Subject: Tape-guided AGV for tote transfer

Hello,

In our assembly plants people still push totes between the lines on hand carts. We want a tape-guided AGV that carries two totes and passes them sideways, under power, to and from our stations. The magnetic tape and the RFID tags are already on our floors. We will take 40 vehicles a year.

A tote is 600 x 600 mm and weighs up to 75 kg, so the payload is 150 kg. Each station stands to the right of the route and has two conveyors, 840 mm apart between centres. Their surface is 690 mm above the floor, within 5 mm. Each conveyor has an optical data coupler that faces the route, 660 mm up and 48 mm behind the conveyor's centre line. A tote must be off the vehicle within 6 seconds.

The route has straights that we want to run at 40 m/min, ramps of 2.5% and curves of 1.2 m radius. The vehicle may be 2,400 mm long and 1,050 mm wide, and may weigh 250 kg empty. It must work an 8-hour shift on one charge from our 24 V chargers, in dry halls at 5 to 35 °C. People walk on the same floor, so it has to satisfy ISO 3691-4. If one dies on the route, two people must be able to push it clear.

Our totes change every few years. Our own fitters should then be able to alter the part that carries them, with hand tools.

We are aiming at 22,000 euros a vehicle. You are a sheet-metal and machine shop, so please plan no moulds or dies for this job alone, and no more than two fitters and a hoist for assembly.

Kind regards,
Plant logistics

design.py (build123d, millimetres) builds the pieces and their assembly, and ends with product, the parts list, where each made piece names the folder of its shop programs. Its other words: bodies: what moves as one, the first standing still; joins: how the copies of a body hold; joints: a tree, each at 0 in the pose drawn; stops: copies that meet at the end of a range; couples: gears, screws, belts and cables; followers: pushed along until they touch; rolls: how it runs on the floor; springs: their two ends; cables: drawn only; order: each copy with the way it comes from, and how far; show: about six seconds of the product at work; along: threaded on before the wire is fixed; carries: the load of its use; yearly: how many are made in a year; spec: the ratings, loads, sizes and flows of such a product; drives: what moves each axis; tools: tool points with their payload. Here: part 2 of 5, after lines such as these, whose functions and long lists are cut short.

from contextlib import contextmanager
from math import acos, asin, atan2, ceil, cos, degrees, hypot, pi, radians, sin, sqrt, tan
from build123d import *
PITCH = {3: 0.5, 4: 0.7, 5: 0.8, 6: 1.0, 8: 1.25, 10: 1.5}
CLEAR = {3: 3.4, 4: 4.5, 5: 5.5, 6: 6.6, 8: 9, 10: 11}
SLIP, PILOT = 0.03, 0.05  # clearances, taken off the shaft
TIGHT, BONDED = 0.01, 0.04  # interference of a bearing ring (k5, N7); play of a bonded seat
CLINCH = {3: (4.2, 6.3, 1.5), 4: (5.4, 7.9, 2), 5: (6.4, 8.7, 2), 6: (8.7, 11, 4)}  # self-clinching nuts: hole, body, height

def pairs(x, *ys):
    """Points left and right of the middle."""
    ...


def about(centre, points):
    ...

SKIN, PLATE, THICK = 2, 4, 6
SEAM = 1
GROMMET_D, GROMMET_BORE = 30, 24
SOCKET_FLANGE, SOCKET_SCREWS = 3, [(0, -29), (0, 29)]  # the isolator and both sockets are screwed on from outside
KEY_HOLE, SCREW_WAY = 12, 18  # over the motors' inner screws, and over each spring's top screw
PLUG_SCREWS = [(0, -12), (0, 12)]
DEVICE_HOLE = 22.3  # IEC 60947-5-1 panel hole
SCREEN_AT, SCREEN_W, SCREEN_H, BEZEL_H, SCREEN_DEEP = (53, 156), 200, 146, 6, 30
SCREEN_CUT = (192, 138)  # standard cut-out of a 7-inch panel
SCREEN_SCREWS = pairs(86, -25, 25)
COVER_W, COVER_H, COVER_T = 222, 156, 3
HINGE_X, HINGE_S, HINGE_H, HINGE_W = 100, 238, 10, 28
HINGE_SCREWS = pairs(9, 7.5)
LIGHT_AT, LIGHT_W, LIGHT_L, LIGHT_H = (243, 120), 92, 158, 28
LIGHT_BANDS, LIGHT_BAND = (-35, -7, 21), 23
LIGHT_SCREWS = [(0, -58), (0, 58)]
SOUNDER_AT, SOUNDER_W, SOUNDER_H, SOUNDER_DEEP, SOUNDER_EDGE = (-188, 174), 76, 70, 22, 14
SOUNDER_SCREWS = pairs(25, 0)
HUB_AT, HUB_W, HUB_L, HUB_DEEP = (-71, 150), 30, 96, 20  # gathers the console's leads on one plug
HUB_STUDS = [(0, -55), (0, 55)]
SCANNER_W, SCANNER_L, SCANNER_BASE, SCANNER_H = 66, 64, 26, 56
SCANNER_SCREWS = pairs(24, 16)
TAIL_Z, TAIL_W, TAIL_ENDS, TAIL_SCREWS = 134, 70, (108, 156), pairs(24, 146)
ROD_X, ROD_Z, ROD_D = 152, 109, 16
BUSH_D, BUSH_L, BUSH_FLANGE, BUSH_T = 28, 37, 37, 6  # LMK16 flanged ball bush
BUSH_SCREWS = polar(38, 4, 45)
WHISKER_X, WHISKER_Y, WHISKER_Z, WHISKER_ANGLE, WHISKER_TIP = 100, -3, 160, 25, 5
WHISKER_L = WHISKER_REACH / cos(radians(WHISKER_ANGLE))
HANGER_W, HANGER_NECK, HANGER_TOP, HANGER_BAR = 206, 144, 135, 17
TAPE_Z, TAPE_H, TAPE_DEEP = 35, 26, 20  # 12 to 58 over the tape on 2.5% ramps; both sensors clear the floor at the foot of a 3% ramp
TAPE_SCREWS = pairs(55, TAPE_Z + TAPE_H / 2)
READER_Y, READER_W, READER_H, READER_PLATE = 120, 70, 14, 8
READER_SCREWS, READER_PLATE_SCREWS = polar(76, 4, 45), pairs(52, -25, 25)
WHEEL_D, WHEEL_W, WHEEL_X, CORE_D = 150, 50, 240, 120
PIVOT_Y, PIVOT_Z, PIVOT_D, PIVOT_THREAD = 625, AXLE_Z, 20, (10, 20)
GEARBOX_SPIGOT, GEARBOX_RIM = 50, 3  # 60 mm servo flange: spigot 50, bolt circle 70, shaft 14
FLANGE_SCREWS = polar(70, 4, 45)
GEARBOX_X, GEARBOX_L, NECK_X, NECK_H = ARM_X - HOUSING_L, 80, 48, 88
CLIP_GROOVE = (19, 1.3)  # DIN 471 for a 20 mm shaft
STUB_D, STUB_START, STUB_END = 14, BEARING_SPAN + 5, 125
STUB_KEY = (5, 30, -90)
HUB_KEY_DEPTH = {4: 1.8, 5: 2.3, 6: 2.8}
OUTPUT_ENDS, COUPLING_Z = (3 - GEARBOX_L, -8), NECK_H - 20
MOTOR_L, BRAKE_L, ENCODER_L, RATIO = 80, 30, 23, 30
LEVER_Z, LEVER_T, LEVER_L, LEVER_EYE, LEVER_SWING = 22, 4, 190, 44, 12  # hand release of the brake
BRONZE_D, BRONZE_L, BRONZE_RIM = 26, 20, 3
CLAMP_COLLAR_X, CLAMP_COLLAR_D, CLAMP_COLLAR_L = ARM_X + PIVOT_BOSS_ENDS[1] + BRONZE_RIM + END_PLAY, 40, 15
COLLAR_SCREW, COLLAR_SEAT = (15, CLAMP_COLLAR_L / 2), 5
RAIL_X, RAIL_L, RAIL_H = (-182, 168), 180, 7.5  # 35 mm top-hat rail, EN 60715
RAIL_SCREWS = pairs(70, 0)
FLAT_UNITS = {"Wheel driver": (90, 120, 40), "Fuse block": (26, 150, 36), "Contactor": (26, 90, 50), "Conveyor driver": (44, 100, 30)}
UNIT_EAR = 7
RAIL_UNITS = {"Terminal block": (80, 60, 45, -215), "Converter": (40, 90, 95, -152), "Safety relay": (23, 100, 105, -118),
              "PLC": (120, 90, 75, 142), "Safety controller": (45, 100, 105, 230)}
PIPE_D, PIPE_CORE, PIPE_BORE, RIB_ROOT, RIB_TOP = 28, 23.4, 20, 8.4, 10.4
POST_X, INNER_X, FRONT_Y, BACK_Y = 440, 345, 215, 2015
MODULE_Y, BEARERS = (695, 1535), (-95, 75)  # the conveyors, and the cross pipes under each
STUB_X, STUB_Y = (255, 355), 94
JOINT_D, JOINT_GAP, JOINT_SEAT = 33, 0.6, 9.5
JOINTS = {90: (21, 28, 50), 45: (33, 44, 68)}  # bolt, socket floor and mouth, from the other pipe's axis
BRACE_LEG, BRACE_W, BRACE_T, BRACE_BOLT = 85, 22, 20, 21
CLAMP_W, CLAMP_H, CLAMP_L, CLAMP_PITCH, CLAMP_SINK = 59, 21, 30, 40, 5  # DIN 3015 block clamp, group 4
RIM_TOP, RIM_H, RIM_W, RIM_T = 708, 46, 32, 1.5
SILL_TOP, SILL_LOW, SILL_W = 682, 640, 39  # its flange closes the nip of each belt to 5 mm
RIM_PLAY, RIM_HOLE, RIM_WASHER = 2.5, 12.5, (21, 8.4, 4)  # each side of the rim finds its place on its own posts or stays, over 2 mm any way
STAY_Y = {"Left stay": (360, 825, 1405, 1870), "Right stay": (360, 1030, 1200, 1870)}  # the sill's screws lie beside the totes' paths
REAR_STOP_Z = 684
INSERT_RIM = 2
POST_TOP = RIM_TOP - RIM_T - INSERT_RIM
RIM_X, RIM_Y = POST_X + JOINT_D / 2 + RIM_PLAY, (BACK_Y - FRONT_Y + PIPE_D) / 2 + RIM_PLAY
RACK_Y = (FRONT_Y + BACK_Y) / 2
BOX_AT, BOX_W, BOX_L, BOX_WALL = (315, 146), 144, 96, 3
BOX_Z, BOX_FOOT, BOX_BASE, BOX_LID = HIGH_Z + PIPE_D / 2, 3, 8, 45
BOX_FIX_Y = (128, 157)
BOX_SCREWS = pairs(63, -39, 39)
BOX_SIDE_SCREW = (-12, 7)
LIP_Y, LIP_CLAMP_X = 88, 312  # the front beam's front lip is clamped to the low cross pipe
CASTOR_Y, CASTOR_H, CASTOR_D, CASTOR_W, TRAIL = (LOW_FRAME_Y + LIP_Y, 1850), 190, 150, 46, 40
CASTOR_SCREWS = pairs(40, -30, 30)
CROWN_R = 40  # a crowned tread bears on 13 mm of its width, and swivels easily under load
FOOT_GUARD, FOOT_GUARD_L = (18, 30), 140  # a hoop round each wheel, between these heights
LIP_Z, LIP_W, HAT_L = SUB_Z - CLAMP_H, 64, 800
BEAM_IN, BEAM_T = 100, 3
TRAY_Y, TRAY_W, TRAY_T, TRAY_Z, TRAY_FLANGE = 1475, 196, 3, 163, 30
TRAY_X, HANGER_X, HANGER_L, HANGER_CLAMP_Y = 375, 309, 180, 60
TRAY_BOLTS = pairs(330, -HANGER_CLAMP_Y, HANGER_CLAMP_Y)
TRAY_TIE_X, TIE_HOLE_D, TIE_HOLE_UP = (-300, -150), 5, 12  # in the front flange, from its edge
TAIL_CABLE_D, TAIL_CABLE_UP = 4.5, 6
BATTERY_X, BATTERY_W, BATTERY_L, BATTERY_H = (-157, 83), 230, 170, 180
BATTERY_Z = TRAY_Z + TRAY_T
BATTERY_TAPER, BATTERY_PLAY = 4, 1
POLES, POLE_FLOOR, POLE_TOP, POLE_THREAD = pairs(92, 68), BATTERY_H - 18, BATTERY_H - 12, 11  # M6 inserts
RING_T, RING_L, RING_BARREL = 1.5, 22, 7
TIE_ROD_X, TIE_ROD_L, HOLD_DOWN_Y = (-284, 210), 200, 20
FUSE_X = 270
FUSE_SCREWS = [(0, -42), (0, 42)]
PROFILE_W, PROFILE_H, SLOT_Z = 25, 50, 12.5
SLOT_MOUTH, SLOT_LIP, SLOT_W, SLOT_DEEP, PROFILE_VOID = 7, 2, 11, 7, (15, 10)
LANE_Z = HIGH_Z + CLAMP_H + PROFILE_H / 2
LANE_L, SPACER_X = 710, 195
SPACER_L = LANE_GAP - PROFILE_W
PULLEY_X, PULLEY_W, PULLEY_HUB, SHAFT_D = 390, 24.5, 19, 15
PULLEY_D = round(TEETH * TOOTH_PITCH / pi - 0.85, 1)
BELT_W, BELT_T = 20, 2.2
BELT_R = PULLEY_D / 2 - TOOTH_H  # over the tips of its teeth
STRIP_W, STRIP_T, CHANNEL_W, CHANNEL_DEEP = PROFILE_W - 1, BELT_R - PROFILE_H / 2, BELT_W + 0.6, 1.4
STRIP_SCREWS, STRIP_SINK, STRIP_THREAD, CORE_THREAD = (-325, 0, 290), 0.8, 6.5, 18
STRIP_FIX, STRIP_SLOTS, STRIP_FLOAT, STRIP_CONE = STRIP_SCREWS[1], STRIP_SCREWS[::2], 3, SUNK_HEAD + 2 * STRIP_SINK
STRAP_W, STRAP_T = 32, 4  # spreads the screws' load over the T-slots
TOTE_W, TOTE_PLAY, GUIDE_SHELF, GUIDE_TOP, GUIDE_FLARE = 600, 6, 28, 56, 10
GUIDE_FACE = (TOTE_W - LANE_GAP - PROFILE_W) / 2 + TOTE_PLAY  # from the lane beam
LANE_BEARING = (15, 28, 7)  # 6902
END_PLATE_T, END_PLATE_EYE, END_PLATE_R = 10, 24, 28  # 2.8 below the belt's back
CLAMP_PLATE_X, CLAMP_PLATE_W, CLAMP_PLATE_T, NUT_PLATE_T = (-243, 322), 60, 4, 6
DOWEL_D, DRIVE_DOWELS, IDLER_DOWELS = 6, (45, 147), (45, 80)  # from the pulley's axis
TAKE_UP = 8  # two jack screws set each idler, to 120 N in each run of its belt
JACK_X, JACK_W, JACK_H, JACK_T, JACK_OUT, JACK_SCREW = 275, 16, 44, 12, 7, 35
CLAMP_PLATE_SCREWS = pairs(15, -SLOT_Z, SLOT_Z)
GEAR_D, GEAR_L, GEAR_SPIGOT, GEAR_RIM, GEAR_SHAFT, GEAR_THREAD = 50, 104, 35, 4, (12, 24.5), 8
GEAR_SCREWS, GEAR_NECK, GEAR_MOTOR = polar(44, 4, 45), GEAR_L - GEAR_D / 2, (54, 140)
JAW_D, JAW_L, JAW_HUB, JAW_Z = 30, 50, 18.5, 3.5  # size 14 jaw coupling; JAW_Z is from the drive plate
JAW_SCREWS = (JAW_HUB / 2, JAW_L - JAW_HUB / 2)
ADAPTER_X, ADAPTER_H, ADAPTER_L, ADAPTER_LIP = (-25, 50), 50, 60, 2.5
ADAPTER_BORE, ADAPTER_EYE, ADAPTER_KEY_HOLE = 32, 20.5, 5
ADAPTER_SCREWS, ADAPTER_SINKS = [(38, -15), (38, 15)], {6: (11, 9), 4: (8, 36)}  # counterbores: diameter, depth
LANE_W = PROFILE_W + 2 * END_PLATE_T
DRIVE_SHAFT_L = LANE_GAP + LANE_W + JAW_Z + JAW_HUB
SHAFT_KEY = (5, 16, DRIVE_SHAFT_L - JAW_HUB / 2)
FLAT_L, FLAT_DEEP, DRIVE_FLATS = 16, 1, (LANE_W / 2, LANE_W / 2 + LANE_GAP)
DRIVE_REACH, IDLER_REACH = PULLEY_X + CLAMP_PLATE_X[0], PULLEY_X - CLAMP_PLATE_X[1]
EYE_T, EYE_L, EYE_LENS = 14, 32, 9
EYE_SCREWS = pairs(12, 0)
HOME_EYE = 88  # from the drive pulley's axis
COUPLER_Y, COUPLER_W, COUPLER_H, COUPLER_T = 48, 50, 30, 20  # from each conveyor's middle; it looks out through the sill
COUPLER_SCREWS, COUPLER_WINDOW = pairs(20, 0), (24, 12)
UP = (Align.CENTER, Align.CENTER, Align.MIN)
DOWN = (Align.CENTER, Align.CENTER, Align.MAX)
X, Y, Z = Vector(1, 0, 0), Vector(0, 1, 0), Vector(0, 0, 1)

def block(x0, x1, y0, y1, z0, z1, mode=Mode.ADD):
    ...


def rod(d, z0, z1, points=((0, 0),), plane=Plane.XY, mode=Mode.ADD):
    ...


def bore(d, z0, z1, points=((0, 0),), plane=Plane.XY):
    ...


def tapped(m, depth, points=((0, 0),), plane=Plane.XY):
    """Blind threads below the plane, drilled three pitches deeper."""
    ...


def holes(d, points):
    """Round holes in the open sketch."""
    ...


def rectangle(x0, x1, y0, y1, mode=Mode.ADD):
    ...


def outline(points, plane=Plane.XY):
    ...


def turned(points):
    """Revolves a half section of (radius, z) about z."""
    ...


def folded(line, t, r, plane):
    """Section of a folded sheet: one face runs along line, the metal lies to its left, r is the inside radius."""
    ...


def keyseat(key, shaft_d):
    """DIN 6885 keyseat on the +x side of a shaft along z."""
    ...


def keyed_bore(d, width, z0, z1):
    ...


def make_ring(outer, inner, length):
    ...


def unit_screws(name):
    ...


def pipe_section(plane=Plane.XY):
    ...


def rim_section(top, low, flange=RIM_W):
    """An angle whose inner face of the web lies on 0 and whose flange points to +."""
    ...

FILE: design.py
def make_end_rim():
    with BuildPart() as part:
        extrude(rim_section(RIM_TOP, RIM_TOP - RIM_H), amount=RIM_X + RIM_T, both=True)
        bore(RIM_HOLE, RIM_TOP - RIM_T, RIM_TOP, pairs(POST_X, PIPE_D / 2 + RIM_PLAY))
    return part.part


def make_rear_rim():
    with BuildPart() as part:
        add(make_end_rim())
        bore(DEVICE_HOLE, 0, RIM_T, [(0, REAR_STOP_Z)], Plane.XZ)
    return part.part


def make_left_rim():
    with BuildPart() as part:
        extrude(rim_section(RIM_TOP, RIM_TOP - RIM_H), amount=RIM_Y - SEAM, both=True)
        for x in (-RIM_Y, RIM_Y - RIM_W):
            block(x, x + RIM_W, -RIM_T, RIM_W, POST_TOP - 1, RIM_TOP, Mode.SUBTRACT)
        bore(RIM_HOLE, RIM_TOP - RIM_T, RIM_TOP, [(RACK_Y - y, RIM_X - POST_X) for y in STAY_Y["Left stay"]])
    return part.part


def make_right_rim():
    """The lower rim that the load passes over: its ears reach up to the end rims, and its flange runs unbroken past all four belts."""
    with BuildPart() as part:
        extrude(rim_section(SILL_TOP, SILL_LOW, SILL_W), amount=RIM_Y - RIM_W - 2, both=True)
        fillet(part.edges().filter_by(Axis.Z).group_by(Axis.Y)[-1], 5)
        block(SEAM - RIM_Y, RIM_Y - SEAM, -RIM_T, 0, SILL_LOW, SILL_TOP - 5)
        for x in (SEAM - RIM_Y, RIM_Y - RIM_W):
            block(x, x + RIM_W - SEAM, -RIM_T, 0, SILL_LOW, POST_TOP - 1)
        bore(RIM_HOLE, SILL_TOP - RIM_T, SILL_TOP, [(y - RACK_Y, RIM_X - POST_X) for y in STAY_Y["Right stay"]])
        for x in (middle - RACK_Y for middle in MODULE_Y):  # the edge eyes look up, and the couplers out
            bore(8, SILL_TOP - RIM_T, SILL_TOP, about((x, 0), pairs(5, EYE_LENS)))
            bore(CLEAR[3], 0, RIM_T, about((x, LANE_Z), EYE_SCREWS + about((COUPLER_Y, 0), COUPLER_SCREWS)), Plane.XZ)
            with BuildSketch(Plane.XZ):
                with Locations((x + COUPLER_Y, LANE_Z)):
                    SlotOverall(*COUPLER_WINDOW)
            extrude(amount=RIM_T, mode=Mode.SUBTRACT)
    return part.part


def clamp_screws(x, y):
    """The screws of two block clamps at x, y before and behind the middle."""
    return about((x, 0), pairs(CLAMP_PITCH / 2, -y, y))


def lip_screws():
    """Those of the two clamps that stand across the front lip."""
    return pairs(LIP_CLAMP_X, -LIP_Y - CLAMP_PITCH / 2, -LIP_Y + CLAMP_PITCH / 2)


def make_castor_beam():
    """A hat section whose lips are clamped under the low frame."""
    y, lip = BEAM_IN / 2 + BEAM_T, LIP_Z - BEAM_T
    with BuildPart() as part:
        line = [(-y - LIP_W, lip), (-y, lip), (-y, CASTOR_H), (y, CASTOR_H), (y, lip), (y + LIP_W, lip)]
        extrude(folded(line, BEAM_T, BEAM_T, Plane.YZ), amount=HAT_L / 2, both=True)
        bore(CLINCH[6][0], lip, LIP_Z, clamp_screws(-INNER_X, LIP_Y) + clamp_screws(INNER_X, LIP_Y) + lip_screws())
        bore(CLEAR[8], CASTOR_H, CASTOR_H + BEAM_T, [p for centre in pairs(INNER_X, 0) for p in about(centre, CASTOR_SCREWS)])
    return part.part


def make_battery_tray():
    """A channel with its flanges down, so that the batteries slide off to the front."""
    y, low = TRAY_W / 2, BATTERY_Z - TRAY_FLANGE
    with BuildPart() as part:
        extrude(folded([(y, low), (y, BATTERY_Z), (-y, BATTERY_Z), (-y, low)], TRAY_T, TRAY_T, Plane.YZ), amount=TRAY_X, both=True)
        bore(CLEAR[8], TRAY_Z, BATTERY_Z, [(x, HOLD_DOWN_Y) for x in TIE_ROD_X])
        bore(CLEAR[6], TRAY_Z, BATTERY_Z, TRAY_BOLTS)
        bore(CLEAR[6], TRAY_Z, BATTERY_Z, about((FUSE_X, 0), FUSE_SCREWS))  # clear the tips of the fuse box's screws
        bore(4, y - TRAY_T, y, TAIL_SCREWS, Plane.XZ)
        bore(TIE_HOLE_D, y - TRAY_T, y, [(x, low + TIE_HOLE_UP) for x in TRAY_TIE_X], Plane.XZ)
    return part.part


def make_tail_hanger():
    low, high = TAIL_ENDS
    with BuildPart() as part:
        with BuildSketch():
            with Locations((0, (low + high) / 2)):
                RectangleRounded(TAIL_W, high - low, 4)
            holes(CLEAR[4], TAIL_SCREWS)
            holes(CLEAR[3], [(x, TAIL_Z - z) for x, z in SCANNER_SCREWS])
        extrude(amount=TRAY_T)
    return part.part


def make_tray_hanger():
    with BuildPart() as part:
        line = [(TRAY_X, LIP_Z), (HANGER_X, LIP_Z), (HANGER_X, BATTERY_Z), (TRAY_X, BATTERY_Z)]
        extrude(folded(line, TRAY_T, TRAY_T, Plane.XZ), amount=HANGER_L / 2, both=True)
        bore(CLINCH[6][0], LIP_Z - TRAY_T, LIP_Z, clamp_screws(INNER_X, HANGER_CLAMP_Y))
        bore(CLINCH[6][0], BATTERY_Z, BATTERY_Z + TRAY_T, TRAY_BOLTS[1::2])
    return part.part


def make_battery_frame():
    """Lies on the tray, locates both batteries and carries the fuse box."""
    with BuildPart() as part:
        with BuildSketch() as sketch:
            rectangle(TIE_ROD_X[0] - 15, HANGER_X - 5, 6 - TRAY_W / 2, TRAY_W / 2 - 6)
            fillet(sketch.vertices(), 5)
            with Locations(*[(x, 0) for x in BATTERY_X]):
                RectangleRounded(BATTERY_W - BATTERY_TAPER + BATTERY_PLAY, BATTERY_L - BATTERY_TAPER + BATTERY_PLAY, 6, mode=Mode.SUBTRACT)
            holes(CLEAR[8], [(x, HOLD_DOWN_Y) for x in TIE_ROD_X])
            holes(4, about((FUSE_X, 0), FUSE_SCREWS))
        extrude(amount=PLATE)
    return part.part


def make_hold_down():
    with BuildPart() as part:
        with BuildSketch() as sketch:
            rectangle(TIE_ROD_X[0] - 15, TIE_ROD_X[1] + 15, -15, 15)
            fillet(sketch.vertices(), 5)
            holes(CLEAR[8], [(x, 0) for x in TIE_ROD_X])
        extrude(amount=PLATE)
    return part.part


# ---------------------------------------------------------------- conveyors


def profile_section(plane):
    """25 x 50 aluminium profile with two T-slots in each side."""
    with BuildSketch(plane) as sketch:
        Rectangle(PROFILE_W, PROFILE_H)
        with Locations(*pairs((PROFILE_W - SLOT_LIP) / 2, -SLOT_Z, SLOT_Z)):
            Rectangle(SLOT_LIP, SLOT_MOUTH, mode=Mode.SUBTRACT)
        with Locations(*pairs((PROFILE_W - SLOT_LIP - SLOT_DEEP) / 2, -SLOT_Z, SLOT_Z)):
            Rectangle(SLOT_DEEP - SLOT_LIP, SLOT_W, mode=Mode.SUBTRACT)
        Rectangle(*PROFILE_VOID, mode=Mode.SUBTRACT)
        holes(6 - PITCH[6], [(0, -SLOT_Z), (0, SLOT_Z)])
    return sketch.sketch


def lane_cross_holes():
    return [p for x in CLAMP_PLATE_X for p in about((x, 0), CLAMP_PLATE_SCREWS)] + pairs(SPACER_X, -SLOT_Z, SLOT_Z) + [(JACK_X, -SLOT_Z), (JACK_X, SLOT_Z)]


def lane_dowels():
    return [(x - PULLEY_X, 0) for x in DRIVE_DOWELS] + [(PULLEY_X - x, 0) for x in IDLER_DOWELS]


def make_lane_beam():
    with BuildPart() as part:
        extrude(profile_section(Plane.YZ), amount=LANE_L / 2, both=True)
        bore(CLEAR[6], -PROFILE_W, PROFILE_W, lane_cross_holes(), Plane.XZ)
        bore(DOWEL_D, -PROFILE_W, PROFILE_W, lane_dowels(), Plane.XZ)
        tapped(3, STRIP_THREAD, [(x, 0) for x in STRIP_SCREWS], Plane.XY.offset(PROFILE_H / 2))
    return part.part


def spacer_clamp_holes():
    return [y + side * CLAMP_PITCH / 2 for y in BEARERS for side in (-1, 1)]


def make_lane_spacer():
    with BuildPart() as part:
        extrude(profile_section(Plane.XZ), amount=SPACER_L / 2, both=True)
        for start in (-SPACER_L / 2, SPACER_L / 2 - CORE_THREAD):
            bore(6, start, start + CORE_THREAD, [(0, -SLOT_Z), (0, SLOT_Z)], Plane.XZ)
        bore(6, -PROFILE_H / 2, 0, [(0, y) for y in spacer_clamp_holes()])
        bore(4, -PROFILE_W / 2, 0, [(y, 0) for _, y in unit_screws("Conveyor driver")], Plane.YZ)
    return part.part


def strip_section(plane):
    """A channel whose lips keep the belt on its track."""
    with BuildSketch(plane) as sketch:
        rectangle(-STRIP_W / 2, STRIP_W / 2, 0, STRIP_T + CHANNEL_DEEP)
        rectangle(-CHANNEL_W / 2, CHANNEL_W / 2, STRIP_T, STRIP_T + CHANNEL_DEEP, Mode.SUBTRACT)
    return sketch.sketch


def make_wear_strip():
    with BuildPart() as part:
        extrude(strip_section(Plane.YZ), amount=LANE_L / 2, both=True)
        with Locations((STRIP_FIX, 0, STRIP_T)):
            CounterSinkHole(CLEAR[3] / 2, STRIP_CONE / 2, counter_sink_angle=90)
        for width, depth, taper in ((CLEAR[3], STRIP_T, 0), (STRIP_CONE, (STRIP_CONE - CLEAR[3]) / 2, 45)):
            with BuildSketch(Plane.XY.offset(STRIP_T)), Locations(*[(x, 0) for x in STRIP_SLOTS]):
                SlotCenterToCenter(STRIP_FLOAT, width)
            extrude(amount=-depth, taper=taper, mode=Mode.SUBTRACT)
    return part.part


def make_lane_strap():
    """z = 0 lies on the lane beam, and y is up; the far end is the tote's guide."""
    bend, low = STRAP_W / 2 + STRAP_T, GUIDE_SHELF + 6
    with BuildPart() as part:
        line = [(-PROFILE_H / 2, 0), (GUIDE_SHELF, 0), (GUIDE_SHELF, GUIDE_FACE), (GUIDE_TOP, GUIDE_FACE)]
        extrude(folded(line, STRAP_T, STRAP_T, Plane.YZ), amount=STRAP_W / 2, both=True)
        half = [(bend, GUIDE_FACE), (bend + GUIDE_FLARE, GUIDE_FACE + GUIDE_FLARE)]
        line = [(-x, z) for x, z in half[::-1]] + half
        extrude(folded(line, STRAP_T, STRAP_T, Plane.XZ.offset(-(low + GUIDE_TOP) / 2)), amount=(GUIDE_TOP - low) / 2, both=True)
        bore(CLEAR[6], 0, STRAP_T, [(0, -SLOT_Z), (0, SLOT_Z)])
    return part.part


def make_jack_block():
    """z = 0 lies on the lane beam; the jack screw runs along x."""
    with BuildPart() as part:
        Box(JACK_W, JACK_H, JACK_T, align=UP)
        bore(CLEAR[6], 0, JACK_T, [(0, -SLOT_Z), (0, SLOT_Z)])
        bore(5, -JACK_W, JACK_W, [(0, JACK_OUT)], Plane.YZ)
    return part.part


def end_plate(reach):
    """Carries one pulley bearing at the origin; z = 0 lies on the lane beam."""
    with BuildSketch() as sketch:
        Circle(END_PLATE_R)
        rectangle(0, reach + CLAMP_PLATE_W / 2, -PROFILE_H / 2, PROFILE_H / 2)
        fillet(sketch.vertices().filter_by(lambda v: v.X > 0), 8)
        holes(END_PLATE_EYE, [(0, 0)])
    extrude(sketch.sketch, amount=END_PLATE_T)
    seat = LANE_BEARING[1] - TIGHT
    bore(seat, 0, LANE_BEARING[2])
    Cone(seat / 2 + 0.3, seat / 2, 0.3, align=UP, mode=Mode.SUBTRACT)


def make_drive_plate():
    with BuildPart() as part:
        end_plate(DRIVE_REACH)
        bore(CLEAR[6], 0, END_PLATE_T, about((DRIVE_REACH, 0), CLAMP_PLATE_SCREWS))
        bore(DOWEL_D, 0, END_PLATE_T, [(x, 0) for x in DRIVE_DOWELS])
        bore(6, 0, END_PLATE_T, ADAPTER_SCREWS)
        bore(3, 0, END_PLATE_T, about((HOME_EYE, 0), EYE_SCREWS))
    return part.part


def make_idler_plate():
    with BuildPart() as part:
        end_plate(IDLER_REACH)
        with BuildSketch():
            with Locations(*about((IDLER_REACH, 0), CLAMP_PLATE_SCREWS)):
                SlotCenterToCenter(TAKE_UP, CLEAR[6])
            with Locations(*[(x, 0) for x in IDLER_DOWELS]):
                SlotCenterToCenter(TAKE_UP, DOWEL_D + PILOT)
        extrude(amount=END_PLATE_T, mode=Mode.SUBTRACT)
    return part.part


def make_motor_adapter():
    """z = 0 lies on the drive plate; +y is down, where a key reaches the coupling's screw."""
    spigot, pilot = (END_PLATE_EYE - PILOT) / 2, GEAR_SPIGOT / 2
    with BuildPart() as part:
        block(*ADAPTER_X, -ADAPTER_H / 2, ADAPTER_H / 2, 0, ADAPTER_L)
        turned([(0, 0), (spigot, 0), (spigot, 0.4 - ADAPTER_LIP), (spigot - 0.4, -ADAPTER_LIP), (0, -ADAPTER_LIP)])
        bore(ADAPTER_EYE, -ADAPTER_LIP, ADAPTER_L)
        bore(ADAPTER_BORE, ADAPTER_LIP, ADAPTER_L)
        bore(GEAR_SPIGOT, ADAPTER_L - GEAR_RIM - 0.5, ADAPTER_L)
        with Locations((0, 0, ADAPTER_L)):
            Cone(pilot, pilot + 0.4, 0.4, align=DOWN, mode=Mode.SUBTRACT)
        for m, points, face in ((6, ADAPTER_SCREWS, Plane.XY.offset(ADAPTER_L)), (4, GEAR_SCREWS, Plane((0, 0, 0), x_dir=X, z_dir=-Z))):
            with Locations(face), Locations(*points):
                CounterBoreHole(CLEAR[m] / 2, ADAPTER_SINKS[m][0] / 2, ADAPTER_SINKS[m][1], ADAPTER_L)
        bore(ADAPTER_KEY_HOLE, -ADAPTER_H / 2, 0, [(0, JAW_Z + JAW_SCREWS[0])], Plane.XZ)
    return part.part


def make_clamp_plate(hole=CLEAR[6], t=CLAMP_PLATE_T):
    with BuildPart() as part:
        with BuildSketch():
            RectangleRounded(CLAMP_PLATE_W, PROFILE_H, 3)
            holes(hole, CLAMP_PLATE_SCREWS)
        extrude(amount=t)
    return part.part


def make_nut_plate():
    return make_clamp_plate(6, NUT_PLATE_T)


def pulley_shaft(length, flats):
    rod(SHAFT_D - BONDED, 0, length)
    chamfer(edges().filter_by(GeomType.CIRCLE), 0.5)
    for z in flats:
        block(SHAFT_D / 2 - FLAT_DEEP, SHAFT_D, -SHAFT_D, SHAFT_D, z - FLAT_L / 2, z + FLAT_L / 2, Mode.SUBTRACT)


def make_drive_shaft():
    with BuildPart() as part:
        pulley_shaft(DRIVE_SHAFT_L, DRIVE_FLATS)
        keyseat(SHAFT_KEY, SHAFT_D)
    return part.part


def make_idler_shaft():
    with BuildPart() as part:
        pulley_shaft(LANE_W, (LANE_W / 2,))
    return part.part


# ---------------------------------------------------------------- bought parts

HEAD = {3: (5.5, 2.5), 4: (7, 3), 5: (8.5, 4), 6: (10, 5), 8: (13, 6), 10: (16, 8)}  # ISO 4762 head and key
NUT = {3: (5.5, 2.4), 5: (8, 4.7), 6: (10, 5.2), 8: (13, 6.8), 10: (16, 8.4), 12: (18, 6)}  # across flats, height
BUTTON = {3: 5.7, 4: 7.6, 5: 9.5, 6: 10.5, 8: 14, 10: 17.5}  # ISO 7380 head


def prism(flats, sides, z0, z1, mode=Mode.ADD):
    with BuildSketch(Plane.XY.offset(z0)) as sketch:
        RegularPolygon(flats / 2, sides, major_radius=False)
    extrude(sketch.sketch, amount=z1 - z0, mode=mode)


def rounded(w, h, r, z0, z1, mode=Mode.ADD):
    with BuildSketch(Plane.XY.offset(z0)) as sketch:
        RectangleRounded(w, h, r)
    extrude(sketch.sketch, amount=z1 - z0, mode=mode)


def make_screw(standard, m, length):
    with BuildPart() as part:
        rod(m, -length, 0)
        if standard == "ISO4762":
            rod(HEAD[m][0], 0, m)
            prism(HEAD[m][1], 6, 0.45 * m, m, Mode.SUBTRACT)
        elif standard == "ISO7380":
            r, h = BUTTON[m] / 2, 0.55 * m
            turned([(0, 0), (r, 0), (r, 0.15 * h), (0.9 * r, 0.4 * h), (0.42 * r, h), (0, h)])
            prism(0.6 * m, 6, 0.4 * h, h, Mode.SUBTRACT)
        elif standard == "ISO10642":
            turned([(0, 0), (1.12 * m, 0), (m / 2, -0.62 * m), (0, -0.62 * m)])
            prism(0.6 * m, 6, -0.4 * m, 0, Mode.SUBTRACT)
        elif standard == "ISO4017":
            prism(NUT[m][0], 6, 0, 0.64 * m)
        elif standard == "ISO4026":
            prism(m / 2, 6, -0.6 * m, 0, Mode.SUBTRACT)
    return part.part


def make_nut(m):
    with BuildPart() as part:
        prism(NUT[m][0], 6, 0, NUT[m][1])
        bore(m, 0, NUT[m][1])
    return part.part


def make_lock_nut():
    with BuildPart() as part:
        prism(NUT[8][0], 6, 0, NUT[8][1])
        rod(11.5, NUT[8][1], 9.2)
        bore(8, 0, 9.2)
    return part.part


def make_clinch_nut(m):
    hole, body, height = CLINCH[m]
    with BuildPart() as part:
        turned([(m / 2, -0.9), (hole / 2, -0.9), (hole / 2, 0), (body / 2, 0), (body / 2, height), (m / 2, height)])
    return part.part


def make_key(key):
    with BuildPart() as part:
        with BuildSketch(Plane.YZ):
            SlotOverall(key[1], key[0], rotation=90)
        extrude(amount=key[0])
    return part.part


def make_pin(d, length):
    with BuildPart() as part:
        rod(d, 0, length)
        chamfer(part.edges().filter_by(GeomType.CIRCLE), d / 10)
    return part.part


def make_clamp_collar():
    """Slit along +x; its screw runs along y."""
    r = CLAMP_COLLAR_D / 2
    with BuildPart() as part:
        add(make_ring(CLAMP_COLLAR_D, PIVOT_D, CLAMP_COLLAR_L))
        block(0, r, -0.75, 0.75, 0, CLAMP_COLLAR_L, Mode.SUBTRACT)
        for d, start, end in ((5, -r, 0), (CLEAR[5], 0, r), (9, COLLAR_SEAT, r)):
            bore(d, start, end, [COLLAR_SCREW], Plane.XZ)
    return part.part


def make_inner_ring(bearing):
    d, outer, width = bearing
    return make_ring(d + 0.32 * (outer - d), d, width)


def make_outer_ring(bearing):
    d, outer, width = bearing
    return make_ring(outer, d + 0.32 * (outer - d) + 0.1, width)


def make_circlip():
    with BuildPart() as part:
        with BuildSketch():
            Circle(12)
            holes(CLIP_GROOVE[0], [(0, 0)])
            rectangle(0, 13, -1.5, 1.5, Mode.SUBTRACT)
        extrude(amount=1.2)
    return part.part


def make_bronze_bush():
    r, eye = BRONZE_D / 2 + 0.02, PIVOT_D / 2 + 0.03  # as sold: r7 outside, F7 inside
    with BuildPart() as part:
        turned([(eye, BRONZE_RIM - BRONZE_L), (r, BRONZE_RIM - BRONZE_L), (r, 0), (r + 3, 0), (r + 3, BRONZE_RIM), (eye, BRONZE_RIM)])
    return part.part


def make_grommet(wall, hole=GROMMET_D, opening=GROMMET_BORE):
    r, eye = hole / 2, opening / 2
    with BuildPart() as part:
        turned([(eye, -2), (r + 2, -2), (r + 3, 0), (r, 0), (r, wall), (r + 1.5, wall), (r - 0.5, wall + 2), (eye, wall + 2)])
    return part.part


def make_blind_grommet():
    with BuildPart() as part:
        add(make_grommet(THICK))
        rod(GROMMET_BORE, THICK, THICK + 2)
    return part.part

def make_blanking_plug():
    r = SCREW_WAY / 2
    with BuildPart() as part:
        turned([(0, 1), (r, 1), (r + 0.8, 0), (r, 0), (r, -THICK), (r + 0.5, -THICK), (r - 0.5, -THICK - 2), (r - 1.5, -THICK - 2), (r - 1.5, 0), (0, 0)])
    return part.part


def make_eye_bolt():
    """DIN 580 M8: collar 20, eye 20 inside and 36 outside."""
    with BuildPart() as part:
        rod(8, -13, 0)
        Cone(10, 7, 6, align=UP)
        with Locations((0, 0, 18.1)):
            Torus(14, 4, rotation=(90, 0, 0))
    return part.part


def make_tyre():
    with BuildPart() as part:
        rod(WHEEL_D, 0, WHEEL_W)
        fillet(part.edges().filter_by(GeomType.CIRCLE), 4)
        bore(CORE_D + BONDED, 0, WHEEL_W)
    return part.part


NECK = Plane((0, 0, -NECK_X), x_dir=Y, z_dir=X)  # the gearbox's input axis
COUPLING = Plane((COUPLING_Z, 0, -NECK_X), x_dir=X, z_dir=Y)


def make_gearbox_case():
    """The output axis is z, its flange face z = 0; the motor stands along +x."""
    with BuildPart() as part:
        rod(58, -GEARBOX_L, 0)
        rounded(62, 62, 6, -8, 0)
        rod(GEARBOX_SPIGOT - 0.04, 0, GEARBOX_RIM)
        rod(38, 0, 45, plane=NECK)
        rod(58, 45, NECK_H - 10, plane=NECK)
        with BuildSketch(NECK.offset(NECK_H)):
            RectangleRounded(60, 60, 5)
        extrude(amount=-10)
        bore(40, -4, GEARBOX_RIM)
        bore(25.2, OUTPUT_ENDS[0] - 0.1, OUTPUT_ENDS[1] + 0.1)
        bore(21, -GEARBOX_L, 0)
        bore(23, 0, NECK_H, plane=NECK)
        bore(5, -30, 30, plane=COUPLING)  # reaches the coupling's screw
        bore(GEARBOX_SPIGOT, NECK_H - 4, NECK_H, plane=NECK)
        bore(CLEAR[5], -8, 0, FLANGE_SCREWS)
        bore(5, NECK_H - 10, NECK_H, FLANGE_SCREWS, NECK)
    return part.part


def make_gearbox_output():
    """The axle's stub floats in it."""
    with BuildPart() as part:
        rod(25, *OUTPUT_ENDS)
        keyed_bore(STUB_D, STUB_KEY[0], *OUTPUT_ENDS)
    return part.part


def make_gearbox_input():
    with BuildPart() as part:
        rod(22, 13, NECK_H - 5)
        bore(STUB_D, NECK_H - 31, NECK_H)
        block(-2.5, 2.5, 0, STUB_D / 2 + HUB_KEY_DEPTH[5], NECK_H - 31, NECK_H, Mode.SUBTRACT)
        bore(4, 0, 11, [(0, COUPLING_Z)], Plane.YZ)
    return part.part


def make_motor_case():
    with BuildPart() as part:
        rounded(60, 60, 5, 0, 8)
        rod(GEARBOX_SPIGOT - 0.04, -3, 0)
        prism(58, 8, 8, MOTOR_L)
        block(-38, -28, -9, 9, 52, 70)  # power socket
        bore(32, 12, MOTOR_L - 10)
        bore(STUB_D + 0.2, -3, MOTOR_L)
        bore(CLEAR[5], 0, 8, FLANGE_SCREWS)
        bore(9.5, 8, MOTOR_L, FLANGE_SCREWS)
    return part.part


def make_motor_rotor():
    with BuildPart() as part:
        rod(STUB_D, -30, MOTOR_L)
        block(-2.5, 2.5, 0, STUB_D / 2 + 2, -28, -8)  # its 5 mm key
        rod(31, 13, MOTOR_L - 11)
        rod(10, MOTOR_L, MOTOR_L + BRAKE_L + 12)
    return part.part


def make_motor_brake():
    with BuildPart() as part:
        rod(56, 0, BRAKE_L)
        bore(56, LEVER_Z - 0.2, LEVER_Z + LEVER_T + 0.2)
        rod(LEVER_EYE - 0.2, 0, BRAKE_L)
        block(-35, -26, -6, 6, 9, 21)  # socket
        bore(STUB_D + 0.2, 0, 1)
        bore(10.2, 0, BRAKE_L)
    return part.part


def make_brake_lever():
    # Its ring turns on ball ramps, lifts the armature, and stays in a notch past their crest; the ramps are not drawn
    with BuildPart() as part:
        with BuildSketch():
            Circle(28)
            rectangle(0, LEVER_L - 7, -7, 7)
            holes(LEVER_EYE, [(0, 0)])
        extrude(amount=LEVER_T)
        rod(14, LEVER_T / 2 - 9, LEVER_T / 2 + 9, [(LEVER_L - 7, 0)])
    return part.part


def make_motor_encoder():
    with BuildPart() as part:
        rod(52, 0, ENCODER_L)
        fillet(part.edges().sort_by(Axis.Z)[-1], 4)
        block(-33, -24, -7, 7, 4, 16)  # socket
        bore(10.2, 0, 13)
    return part.part


def make_conveyor_motor():
    """The output axis is z, its flange face z = 0; the motor hangs from the bevel stage along -y."""
    motor, (d, length) = Plane((0, 0, -GEAR_NECK), x_dir=X, z_dir=-Y), GEAR_MOTOR
    with BuildPart() as part:
        rod(GEAR_SPIGOT - 0.04, 0, GEAR_RIM)
        rod(GEAR_D, GEAR_D - GEAR_L, 0)
        rounded(GEAR_D, GEAR_D, 6, -GEAR_L, GEAR_D - GEAR_L)
        rod(44, GEAR_D / 2, 38, plane=motor)
        rod(d, 38, length, plane=motor)
        rod(14, length, length + 8, plane=motor)  # socket
        bore(GEAR_SHAFT[0] + 0.2, 0, GEAR_RIM)
        bore(26.2, -30.1, 0.1)
        bore(4, -GEAR_THREAD, 0, GEAR_SCREWS)
    return part.part


def make_conveyor_motor_output():
    d, length = GEAR_SHAFT
    with BuildPart() as part:
        rod(26, -30, 0)
        rod(d, 0, length)
        block(0, d / 2 + 1.5, -2, 2, length - 16, length - 2)  # its 4 mm key
    return part.part


def make_jaw_coupling():
    """Both hubs and their spider, drawn as one; the keys lie along +x, the set screws along -x."""
    with BuildPart() as part:
        rod(JAW_D, 0, JAW_L)
        keyed_bore(SHAFT_D, SHAFT_KEY[0], 0, JAW_HUB + 1)
        keyed_bore(GEAR_SHAFT[0], 4, JAW_L - JAW_HUB - 1, JAW_L)
        bore(4, -JAW_D / 2, 0, [(0, z) for z in JAW_SCREWS], Plane.YZ)
    return part.part


def make_pulley():
    """Drawn to the floor of its teeth, between two flanges that stay under the belt's back."""
    r, hub, eye, half = PULLEY_D / 2, PULLEY_HUB / 2, SHAFT_D / 2, PULLEY_W / 2
    side = [(eye, half - 0.5), (eye + 0.5, half), (hub, half), (hub, half - 1), (r, half - 1), (r, half - 2), (BELT_R, half - 2)]
    with BuildPart() as part:
        turned([(x, -z) for x, z in side] + side[::-1])
        bore(5, 0, BELT_R, plane=Plane.YZ)
    return part.part


def make_belt():
    with BuildPart() as part:
        with BuildSketch(Plane.XZ):
            SlotCenterToCenter(2 * PULLEY_X, 2 * (BELT_R + BELT_T))
            SlotCenterToCenter(2 * PULLEY_X, 2 * BELT_R, mode=Mode.SUBTRACT)
        extrude(amount=BELT_W / 2, both=True)
    return part.part


def make_photo_eye():
    """z = 0 lies on what carries it; it looks along +y."""
    with BuildPart() as part:
        block(-EYE_L / 2, EYE_L / 2, -8, 16, 0, EYE_T)
        rod(7, -17, -16, pairs(5, EYE_LENS), Plane.XZ)
        bore(CLEAR[3], 0, EYE_T, EYE_SCREWS)
    return part.part


def make_optical_coupler():
    """z = 0 lies on the sill's web, and its window looks that way."""
    with BuildPart() as part:
        rounded(COUPLER_W, COUPLER_H, 2, 0, COUPLER_T)
        rod(8, COUPLER_T, COUPLER_T + 5)  # socket
        bore(9, 0, 1, pairs(6, 0))  # sender and receiver
        bore(CLEAR[3], 0, COUPLER_T, COUPLER_SCREWS)
    return part.part


def make_castor_plate():
    with BuildPart() as part:
        rounded(100, 80, 8, -4, 0)
        rod(68, -11.5, -4)
        rod(20, -24.5, -11.5)
        rod(30, -28, -24.5)
        bore(CLEAR[8], -4, 0, CASTOR_SCREWS)
    return part.part


def make_castor_fork():
    axle, (low, high) = (TRAIL, CASTOR_D / 2 - CASTOR_H), (z - CASTOR_H for z in FOOT_GUARD)
    with BuildPart() as part:
        extrude(outline([(-26, -20), (-22, -50), (axle[0] - 14, axle[1] - 14), (axle[0] + 14, axle[1] - 14), (axle[0] + 16, -70), (26, -20)], Plane.YZ),
                amount=CASTOR_W / 2 + 5, both=True)
        block(-CASTOR_W / 2 - 1, CASTOR_W / 2 + 1, -50, 80, -CASTOR_H, -24, Mode.SUBTRACT)
        rod(72, -24, -12)
        bore(20.2, -24, -12)
        with BuildSketch(Plane.XY.offset(low)):  # foot guard
            with Locations((0, TRAIL)):
                RectangleRounded(CASTOR_W + 10, FOOT_GUARD_L, 12)
                RectangleRounded(CASTOR_W + 4, FOOT_GUARD_L - 6, 9, mode=Mode.SUBTRACT)
        extrude(amount=high - low)
        for x in (-CASTOR_W / 2 - 5, CASTOR_W / 2 + 2):
            block(x, x + 3, TRAIL - 12, TRAIL + 12, low, axle[1])
        rod(12, -CASTOR_W / 2 - 6, CASTOR_W / 2 + 6, [axle], Plane.YZ)
        for start in (-CASTOR_W / 2 - 11, CASTOR_W / 2 + 5):
            rod(20, start, start + 6, [axle], Plane.YZ)
    return part.part


def make_castor_wheel():
    r, half = CASTOR_D / 2, CASTOR_W / 2
    shoulder = r - CROWN_R + sqrt(CROWN_R**2 - half**2)
    side = [(shoulder, half), (r - 18, half), (r - 22, half - 10), (20, half - 10), (16, half + 0.8), (6.05, half + 0.8)]
    with BuildPart() as part:
        with BuildSketch(Plane.XZ):
            with BuildLine():
                Polyline(*side, *[(x, -z) for x, z in side[::-1]])
                ThreePointArc((shoulder, -half), (r, 0), (shoulder, half))
            make_face()
        revolve(axis=Axis.Z)
    return part.part


def make_ball_bush():
    with BuildPart() as part:
        rounded(BUSH_FLANGE, BUSH_FLANGE, 5, 0, BUSH_T)
        rod(BUSH_D, BUSH_T - BUSH_L, 0)
        bore(ROD_D + 0.04, -BUSH_L, BUSH_T)
        with Locations(Plane.XY.offset(BUSH_T)), Locations(*BUSH_SCREWS):
            CounterBoreHole(CLEAR[4] / 2, 3.75, 4, BUSH_T)
    return part.part


def make_bumper_switch():
    with BuildPart() as part:
        rod(14, 0, 2)
        rod(12, -40, 0)
        with Locations((0, 0, -WHISKER_Y)):
            Sphere(3.6, mode=Mode.SUBTRACT)
    return part.part


def make_switch_rod():
    with BuildPart() as part:
        Sphere(3.5)
        rod(4, 0, WHISKER_L)
        with Locations((0, 0, WHISKER_L)):
            Sphere(WHISKER_TIP)
    return part.part


def make_tape_sensor():
    with BuildPart() as part:
        rounded(HANGER_NECK, TAPE_H, 2, 0, TAPE_DEEP)
        bore(CLEAR[4], 0, TAPE_DEEP, [(x, 0) for x, _ in TAPE_SCREWS])
        block(-16, 16, TAPE_H / 2, TAPE_H / 2 + 5, TAPE_DEEP - 9, TAPE_DEEP - 1)  # ribbon plug
    return part.part


def make_tag_reader():
    with BuildPart() as part:
        rounded(READER_W, READER_W, 6, -READER_H, 0)
        bore(CLEAR[4], -READER_H, 0, READER_SCREWS)
        bore(8, -READER_H, -6, READER_SCREWS)
    return part.part


def scanner_plan(z0, z1):
    with BuildSketch(Plane.XY.offset(z0)) as sketch:
        rectangle(-SCANNER_W / 2, SCANNER_W / 2, -SCANNER_L, 0)
        fillet(sketch.vertices().group_by(Axis.Y)[0], 20)
    extrude(sketch.sketch, amount=z1 - z0)


def make_scanner_base():
    with BuildPart() as part:
        scanner_plan(0, SCANNER_BASE)
        chamfer(part.edges().filter_by(Axis.X).group_by(Axis.Y)[-1].sort_by(Axis.Z)[0], 2.5)
        bore(3, 0, 8, SCANNER_SCREWS, Plane.XZ)
        rod(10, -SCANNER_W / 2 - 6, 0, [(-16, 14)], Plane.YZ)  # socket
    return part.part


def make_scanner_hood():
    with BuildPart() as part:
        scanner_plan(SCANNER_BASE, SCANNER_BASE + 6)
        with Locations((0, -SCANNER_L / 2, SCANNER_BASE + 6)):
            Cone(28, 21, SCANNER_H - SCANNER_BASE - 6, align=UP)
        fillet(part.edges().sort_by(Axis.Z)[-1], 3)
    return part.part


def make_touchscreen():
    with BuildPart() as part:
        rounded(SCREEN_W, SCREEN_H, 5, 0, BEZEL_H)
        chamfer(part.edges().group_by(Axis.Z)[-1], 1)
        rounded(SCREEN_CUT[0] - 2, SCREEN_CUT[1] - 2, 3, -SCREEN_DEEP, 0)
        block(-78, 78, -44, 48, BEZEL_H - 1.5, BEZEL_H, Mode.SUBTRACT)
        bore(4, -SCREEN_DEEP, 9 - SCREEN_DEEP, SCREEN_SCREWS)
        block(-20, 20, 10, 22, -SCREEN_DEEP - 6, -SCREEN_DEEP)  # socket
    return part.part


def make_screen_glass():
    with BuildPart() as part:
        block(-78, 78, -44, 48, BEZEL_H - 1.5, BEZEL_H - 0.5)
    return part.part


def make_hinge_foot():
    """The hinge axis is x; the console lies HINGE_H below it."""
    with BuildPart() as part:
        block(-HINGE_W / 2, HINGE_W / 2, -2, 11.5, -HINGE_H, -HINGE_H + 3)
        for x in (-HINGE_W / 2, HINGE_W / 2 - 6):
            block(x, x + 6, -2, 2.5, -HINGE_H, 0)
            rod(6, x, x + 6, plane=Plane.YZ)
        rod(2.5, -HINGE_W / 2, HINGE_W / 2, plane=Plane.YZ)
        bore(CLEAR[3], -HINGE_H, 0, HINGE_SCREWS)
    return part.part


def make_hinge_leaf():
    under, half = BEZEL_H + COVER_T - HINGE_H, HINGE_W / 2 - 6.2
    with BuildPart() as part:
        block(-half, half, -20, 0, under, under + 3)
        rod(6, -half, half, plane=Plane.YZ)
        bore(2.6, -half, half, plane=Plane.YZ)
    return part.part


def light_section(y0, y1):
    with BuildSketch(Plane.XZ.offset(-y0)) as sketch:
        with BuildLine():
            Polyline((LIGHT_W / 2, 7), (LIGHT_W / 2, 0), (-LIGHT_W / 2, 0), (-LIGHT_W / 2, 7))
            ThreePointArc((-LIGHT_W / 2, 7), (0, LIGHT_H), (LIGHT_W / 2, 7))
        make_face()
    extrude(sketch.sketch, amount=y1 - y0, dir=Y)


def make_light_housing():
    with BuildPart() as part:
        light_section(-LIGHT_L / 2, LIGHT_L / 2)
        fillet(part.edges().filter_by(GeomType.CIRCLE), 2)
        for y in LIGHT_BANDS:
            block(-LIGHT_W, LIGHT_W, y - LIGHT_BAND / 2, y + LIGHT_BAND / 2, 5, LIGHT_H, Mode.SUBTRACT)
        bore(4, 0, 9, LIGHT_SCREWS)
    return part.part


def make_light_lens():
    radius = ((LIGHT_W / 2) ** 2 + (LIGHT_H - 7) ** 2) / (2 * (LIGHT_H - 7))
    with BuildPart() as part:
        light_section(-LIGHT_BAND / 2, LIGHT_BAND / 2)
        block(-LIGHT_W, LIGHT_W, -LIGHT_BAND, LIGHT_BAND, 0, 5, Mode.SUBTRACT)
        with BuildSketch(Plane.XZ):
            with Locations((0, LIGHT_H - radius)), PolarLocations(radius, 10, 49.5, 81, endpoint=True):
                Rectangle(4, 2.5)  # flutes
        extrude(amount=LIGHT_BAND, both=True, mode=Mode.SUBTRACT)
    return part.part


def sounder_plan(sunk):
    """Its face is bowed from side to side."""
    half = SOUNDER_W / 2
    with BuildSketch(Plane.XZ) as sketch:
        with BuildLine():
            Polyline((half, SOUNDER_EDGE - sunk), (half, 0), (-half, 0), (-half, SOUNDER_EDGE - sunk))
            ThreePointArc((-half, SOUNDER_EDGE - sunk), (0, SOUNDER_DEEP - sunk), (half, SOUNDER_EDGE - sunk))
        make_face()
    return sketch.sketch


def make_sounder():
    with BuildPart() as part:
        extrude(sounder_plan(0), amount=SOUNDER_H / 2, both=True)
        fillet(part.edges().filter_by(GeomType.CIRCLE), 2)
        with BuildSketch(Plane.XY.offset(SOUNDER_DEEP)):
            with Locations((0, 11)):
                SlotOverall(48, 33)
            with Locations((0, 11)), GridLocations(0, 3, 1, 12):
                Rectangle(50, 1.2, mode=Mode.SUBTRACT)
            rectangle(-SOUNDER_W / 2, SOUNDER_W / 2, -9.5, -8.7)
        extrude(amount=-SOUNDER_DEEP, mode=Mode.SUBTRACT)
        extrude(sounder_plan(1.5), amount=SOUNDER_H / 2 - 3, both=True)  # floor of the grille and of the seam
        bore(4, 0, 9, SOUNDER_SCREWS)
    return part.part


def make_console_hub():
    with BuildPart() as part:
        rounded(HUB_W, HUB_L, 2, 0, HUB_DEEP)
        rounded(14, HUB_L + 28, 2, 0, 3)
        bore(CLEAR[3], 0, 3, HUB_STUDS)
    return part.part


def make_console_plug():
    with BuildPart() as part:
        rounded(26, 22, 3, 0, 14)
        rod(15, 14, 22)
    return part.part


DEVICE_DEEP = 40
RACK_PLUG = (34, 30)  # its gland: from the axis, and from the wall


def make_device_body(d=29, h=7):
    with BuildPart() as part:
        turned([(0, -DEVICE_DEEP), (11, -DEVICE_DEEP), (11, 0), (d / 2, 0), (d / 2, h - 1.5), (d / 2 - 1.5, h), (11.5, h), (11.5, 3), (0, 3)])
    return part.part


def make_button_cap(h=13):
    with BuildPart() as part:
        rod(22.6, 3, h)
        fillet(part.edges().sort_by(Axis.Z)[-1], 4)
    return part.part


def make_selector_knob():
    with BuildPart() as part:
        rod(22.6, 3, 10)
        rounded(23, 7, 3, 10, 22)
    return part.part


def make_mushroom_head():
    with BuildPart() as part:
        rod(40, 14, 30)
        fillet(part.edges().sort_by(Axis.Z)[-1], 4)
        rod(22.6, 3, 14)
        bore(26, 29.4, 30)
    return part.part


def make_buzzer():
    with BuildPart() as part:
        turned([(0, -DEVICE_DEEP), (11, -DEVICE_DEEP), (11, 0), (18, 0), (18, 3), (15, 6), (12, 6), (12, 4), (0, 4)])
        with Locations((0, 0, 4)), GridLocations(0, 4, 1, 3):
            Box(15, 1.6, 4, mode=Mode.SUBTRACT)
    return part.part


def make_ring_nut():
    with BuildPart() as part:
        prism(28, 8, 0, 6)
        bore(22, 0, 6)
    return part.part


def flanged_body(d, turn=0):
    """Goes through the side plate; z = 0 lies on the plate, and two screws hold its flange."""
    rod(30, -50, 0)
    with BuildSketch() as sketch:
        Circle(d / 2)
        SlotOverall(2 * SOCKET_SCREWS[1][1] + 14, 14, rotation=90 + turn)
        with PolarLocations(SOCKET_SCREWS[1][1], 2, 90 + turn):
            Circle(CLEAR[4] / 2, mode=Mode.SUBTRACT)
    extrude(sketch.sketch, amount=SOCKET_FLANGE)


def make_isolator():
    with BuildPart() as part:
        flanged_body(46)
        rod(46, 0, 10)
        rounded(44, 10, 4, 10, 26)
    return part.part


def make_charge_socket():
    """Its poles are sleeves in the floor of the recess. The plug pushes in the plunger, which opens both contacts of the switch; the cap stays clear of it."""
    with BuildPart() as part:
        flanged_body(42)
        rod(42, 0, 11)
        bore(24, 2, 11)
        bore(4.2, -24, 2, pairs(6, 0))
        rod(4, 2, 6, [(0, -7)])  # plunger
        block(-2, 2, 9, 13, 2, 11)  # key
    return part.part


def make_socket_cap():
    with BuildPart() as part:
        rod(46, 4, 13)
        bore(40.8, 4, 11)  # 3% under the socket's rim
        block(-31, -22, -5, 5, 11, 13)  # tab
    return part.part


def make_rack_socket():
    with BuildPart() as part:
        flanged_body(38, 45)
        rod(38, 0, 4)
        rod(26, 4, 16)
        bore(20, 6, 16)
        block(-1.5, 1.5, 8, 11, 6, 16)  # key
    return part.part


def make_rack_plug():
    """Its coupling nut is drawn with its body; the cables leave along +x."""
    with BuildPart() as part:
        rod(34, 4, 17)
        rod(30, 17, RACK_PLUG[1] + 14)
        rod(24, 0, RACK_PLUG[0], [(0, RACK_PLUG[1])], Plane.YZ)
        bore(26, 4, 17)
    return part.part


def make_battery_socket():
    with BuildPart() as part:
        block(-12, 12, -8, 8, 0, 11)
        block(-5, 5, -16, 16, 0, 3)
        block(-12, -2, -6, 6, 2, 9, Mode.SUBTRACT)
        block(-6, -2, -3, 3, 9, 9.5, Mode.SUBTRACT)
        bore(CLEAR[3], 0, 3, PLUG_SCREWS)
    return part.part


def make_battery_plug():
    with BuildPart() as part:
        block(-30, -12, -8, 8, 0.5, 11)
        block(-12, -2, -6, 6, 2, 9)
        extrude(outline([(-6, 9), (-2, 9), (-6, 9.5)], Plane.XZ), amount=3, both=True)  # catch
    return part.part


def make_battery():
    with BuildPart() as part:
        rounded(BATTERY_W - BATTERY_TAPER, BATTERY_L - BATTERY_TAPER, 6, 0, BATTERY_H - 24)
        rounded(BATTERY_W, BATTERY_L, 8, BATTERY_H - 24, BATTERY_H)
        fillet(part.edges().group_by(Axis.Z)[-1], 4)
        for x, y in POLES:
            block(x - 24, x + 24, y - 18, y + 24, POLE_FLOOR, BATTERY_H, Mode.SUBTRACT)
        rod(16, POLE_FLOOR, POLE_TOP, POLES)
        bore(6, POLE_TOP - POLE_THREAD, POLE_TOP, POLES)
    return part.part


def make_ring_terminal():
    with BuildPart() as part:
        with BuildSketch():
            Circle(6)
            rectangle(-3, 3, 0, RING_L / 2)
            holes(CLEAR[6], [(0, 0)])
        extrude(amount=RING_T)
        rod(RING_BARREL, -RING_L, -RING_L / 2 + 2, [(0, RING_BARREL / 2)], Plane.XZ)
    return part.part


def make_pole_boot():
    """Grips the pole's collar, and covers the terminal and its screw."""
    with BuildPart() as part:
        rod(22, 0, 18)
        bore(15.5, 0, 16)
        block(-4, 4, 0, 12, 0, 14, Mode.SUBTRACT)  # the terminal's way
    return part.part


def make_fuse_box():
    with BuildPart() as part:
        rounded(60, 70, 4, 0, 45)
        rounded(20, 98, 4, 0, 4)
        bore(CLEAR[4], 0, 4, FUSE_SCREWS)
    return part.part


def make_flat_unit(name):
    width, height, depth = FLAT_UNITS[name]
    strips = [(4 - height / 2, height / 2 - 4)] if width < 30 else [(y - 7, y + 7) for y in (13 - height / 2, height / 2 - 13)]
    with BuildPart() as part:
        rounded(width, height, 2, 0, depth - 6)
        rounded(min(width, 50), height + 4 * UNIT_EAR, 2, 0, 3)
        for start, end in strips:
            block(4 - width / 2, width / 2 - 4, start, end, 0, depth)  # terminals
        bore(CLEAR[4], 0, 3, unit_screws(name))
    return part.part


def make_din_rail():
    with BuildPart() as part:
        half = [(13.5, 0), (13.5, RAIL_H - 1), (17.5, RAIL_H - 1), (17.5, RAIL_H), (12.5, RAIL_H), (12.5, 1)]
        extrude(outline(half + [(-y, z) for y, z in half[::-1]], Plane.YZ), amount=RAIL_L / 2, both=True)
        bore(CLEAR[4], 0, 1, RAIL_SCREWS)
    return part.part


def make_rail_unit(name):
    width, length, height, _ = RAIL_UNITS[name]
    with BuildPart() as part:
        block(-width / 2, width / 2, -length / 2, length / 2, -4, height)
        half = [(17.5, 0), (17.5, -1), (16.9, -1), (16.9, -1.5), (18.5, -4)]  # catches under the rail's lips
        extrude(outline(half + [(-y, z) for y, z in half[::-1]], Plane.YZ), amount=width, both=True, mode=Mode.SUBTRACT)
        block(-width / 2, width / 2, 15 - length / 2, length / 2 - 15, height, height + 8)
    return part.part


def jaw_room():
    """The quarter round a pipe along x that one joint may fill, less the rib that it grips."""
    near, far = PIPE_CORE / 2, JOINT_D / 2 + 1
    with BuildSketch(Plane.YZ) as sketch:
        Polygon((near, 1 - near), (far + 1, -far), (100, -far), (100, far), (far + 1, far), (near, near - 1), align=None)
        add(pipe_section(), mode=Mode.SUBTRACT)
    return sketch.sketch


def bolted_half(cap, points, seat):
    """Keeps one half of a die-cast joint: the cap with the bolt's head, or the base with its thread."""
    split(bisect_by=Plane.XY.offset(JOINT_GAP / 2 if cap else -JOINT_GAP / 2), keep=Keep.TOP if cap else Keep.BOTTOM)
    bore(CLEAR[6] if cap else 6, -JOINT_D, JOINT_D, points)
    if cap:
        bore(10.6, seat, JOINT_D, points)


def joint_bolt(angle):
    return JOINTS[angle][0] * cos(radians(angle)), JOINTS[angle][0] * sin(radians(angle))


def make_joint_half(angle, cap):
    """Grips the +y rib of a pipe along x, and the end of a pipe that leaves it at the angle."""
    _, floor, mouth = JOINTS[angle]
    along = Plane((0, 0, 0), x_dir=-Z if cap else Z, z_dir=(cos(radians(angle)), sin(radians(angle)), 0))
    with BuildPart() as part:
        rod(JOINT_D, -10, mouth, plane=along)
        extrude(jaw_room(), amount=100, both=True, mode=Mode.INTERSECT)
        bore(PIPE_D, floor, mouth, plane=along)
        bolted_half(cap, [joint_bolt(angle)], JOINT_SEAT)
    return part.part


BRACE_BOLTS = [(BRACE_BOLT, BRACE_LEG - BRACE_BOLT), (BRACE_LEG - BRACE_BOLT, BRACE_BOLT)]


def make_brace_half(cap):
    """Spans the corner between a pipe along x and one along y."""
    with BuildPart() as part:
        with Locations((BRACE_LEG / 2, BRACE_LEG / 2)):
            Box(BRACE_LEG * 1.5, BRACE_W, BRACE_T, rotation=(0, 0, -45))
        fillet(part.edges().filter_by(lambda e: e.length > BRACE_LEG), 4)
        block(PIPE_CORE / 2, BRACE_LEG - 2, PIPE_CORE / 2, BRACE_LEG - 2, -BRACE_T, BRACE_T, Mode.INTERSECT)
        for plane in (Plane.YZ, Plane.ZX):
            extrude(pipe_section(plane), amount=2 * BRACE_LEG, both=True, mode=Mode.SUBTRACT)
        bolted_half(cap, BRACE_BOLTS, 5)
    return part.part


def make_clamp_half():
    with BuildPart() as part:
        rounded(CLAMP_W, CLAMP_L, 4, JOINT_GAP / 2, CLAMP_H)
        bore(PIPE_D, -CLAMP_L, CLAMP_L, plane=Plane.XZ)
        with Locations(Plane.XY.offset(CLAMP_H)), Locations(*pairs(CLAMP_PITCH / 2, 0)):
            CounterBoreHole(CLEAR[6] / 2, 5.5, CLAMP_SINK)
    return part.part


def make_end_cap():
    with BuildPart() as part:
        turned([(0, -10), (PIPE_BORE / 2 - 1, -10), (PIPE_BORE / 2 + 0.3, -8), (PIPE_BORE / 2 + 0.3, 0), (PIPE_D / 2, 0), (PIPE_D / 2, 2), (PIPE_D / 2 - 1, 3), (0, 3)])
    return part.part


def make_tube_insert():
    with BuildPart() as part:
        turned([(4, -24), (PIPE_BORE / 2 - 1, -24), (PIPE_BORE / 2, -23), (PIPE_BORE / 2, 0), (12, 0), (12, INSERT_RIM), (4, INSERT_RIM)])
    return part.part


def make_cable_tie(d):
    """Round a pipe along z and the cable of diameter d that lies on its +x rib."""
    far = PIPE_D / 2 + d + 0.2
    with BuildPart() as part:
        with BuildSketch() as sketch:
            with BuildLine():
                Polyline((9.3, 10.5), (far, 0.4 * d), (far, -0.4 * d), (9.3, -10.5))
                ThreePointArc((9.3, -10.5), (-PIPE_D / 2, 0), (9.3, 10.5))
            inner = make_face()
            offset(amount=1)
            add(inner, mode=Mode.SUBTRACT)
        extrude(amount=2, both=True)
    return part.part


def make_wire_tie():
    """Through a hole in the tray's flange, round its edge along z, and round the cable on its +x face."""
    far, top = TRAY_T + TAIL_CABLE_D + 0.2, TIE_HOLE_UP - 2
    with BuildPart() as part:
        with BuildSketch():
            with BuildLine():
                Polyline((0, 0), (TRAY_T, 0), (far, TAIL_CABLE_UP - 1.5), (far, TAIL_CABLE_UP + 1.5), (TRAY_T, top), (0, top), close=True)
            inner = make_face()
            offset(amount=1)
            add(inner, mode=Mode.SUBTRACT)
        extrude(amount=1.25, both=True)
    return part.part


def box_fixings():
    return [(x - BOX_AT[0], y - BOX_AT[1]) for x in STUB_X for y in BOX_FIX_Y]


def make_box_base():
    top = BOX_FOOT + BOX_BASE
    with BuildPart() as part:
        rounded(BOX_W, BOX_L, 5, BOX_FOOT, top)
        chamfer(part.edges().group_by(Axis.Z)[-1], 0.6)
        rounded(BOX_W - 2 * BOX_WALL, BOX_L - 2 * BOX_WALL, 2, BOX_FOOT + BOX_WALL, top, Mode.SUBTRACT)
        rod(14, BOX_FOOT, top, BOX_SCREWS)
        rod(12, 0, BOX_FOOT, box_fixings())
        bore(CLEAR[4], 0, top, box_fixings())
        bore(4, BOX_FOOT, top, BOX_SCREWS)
        rod(6, -BOX_W / 2 - 1.5, -BOX_W / 2, [BOX_SIDE_SCREW], Plane.YZ)  # head of a blanking screw
        bore(2.5, -BOX_W / 2 - 1.5, -BOX_W / 2 - 0.5, [BOX_SIDE_SCREW], Plane.YZ)
    return part.part
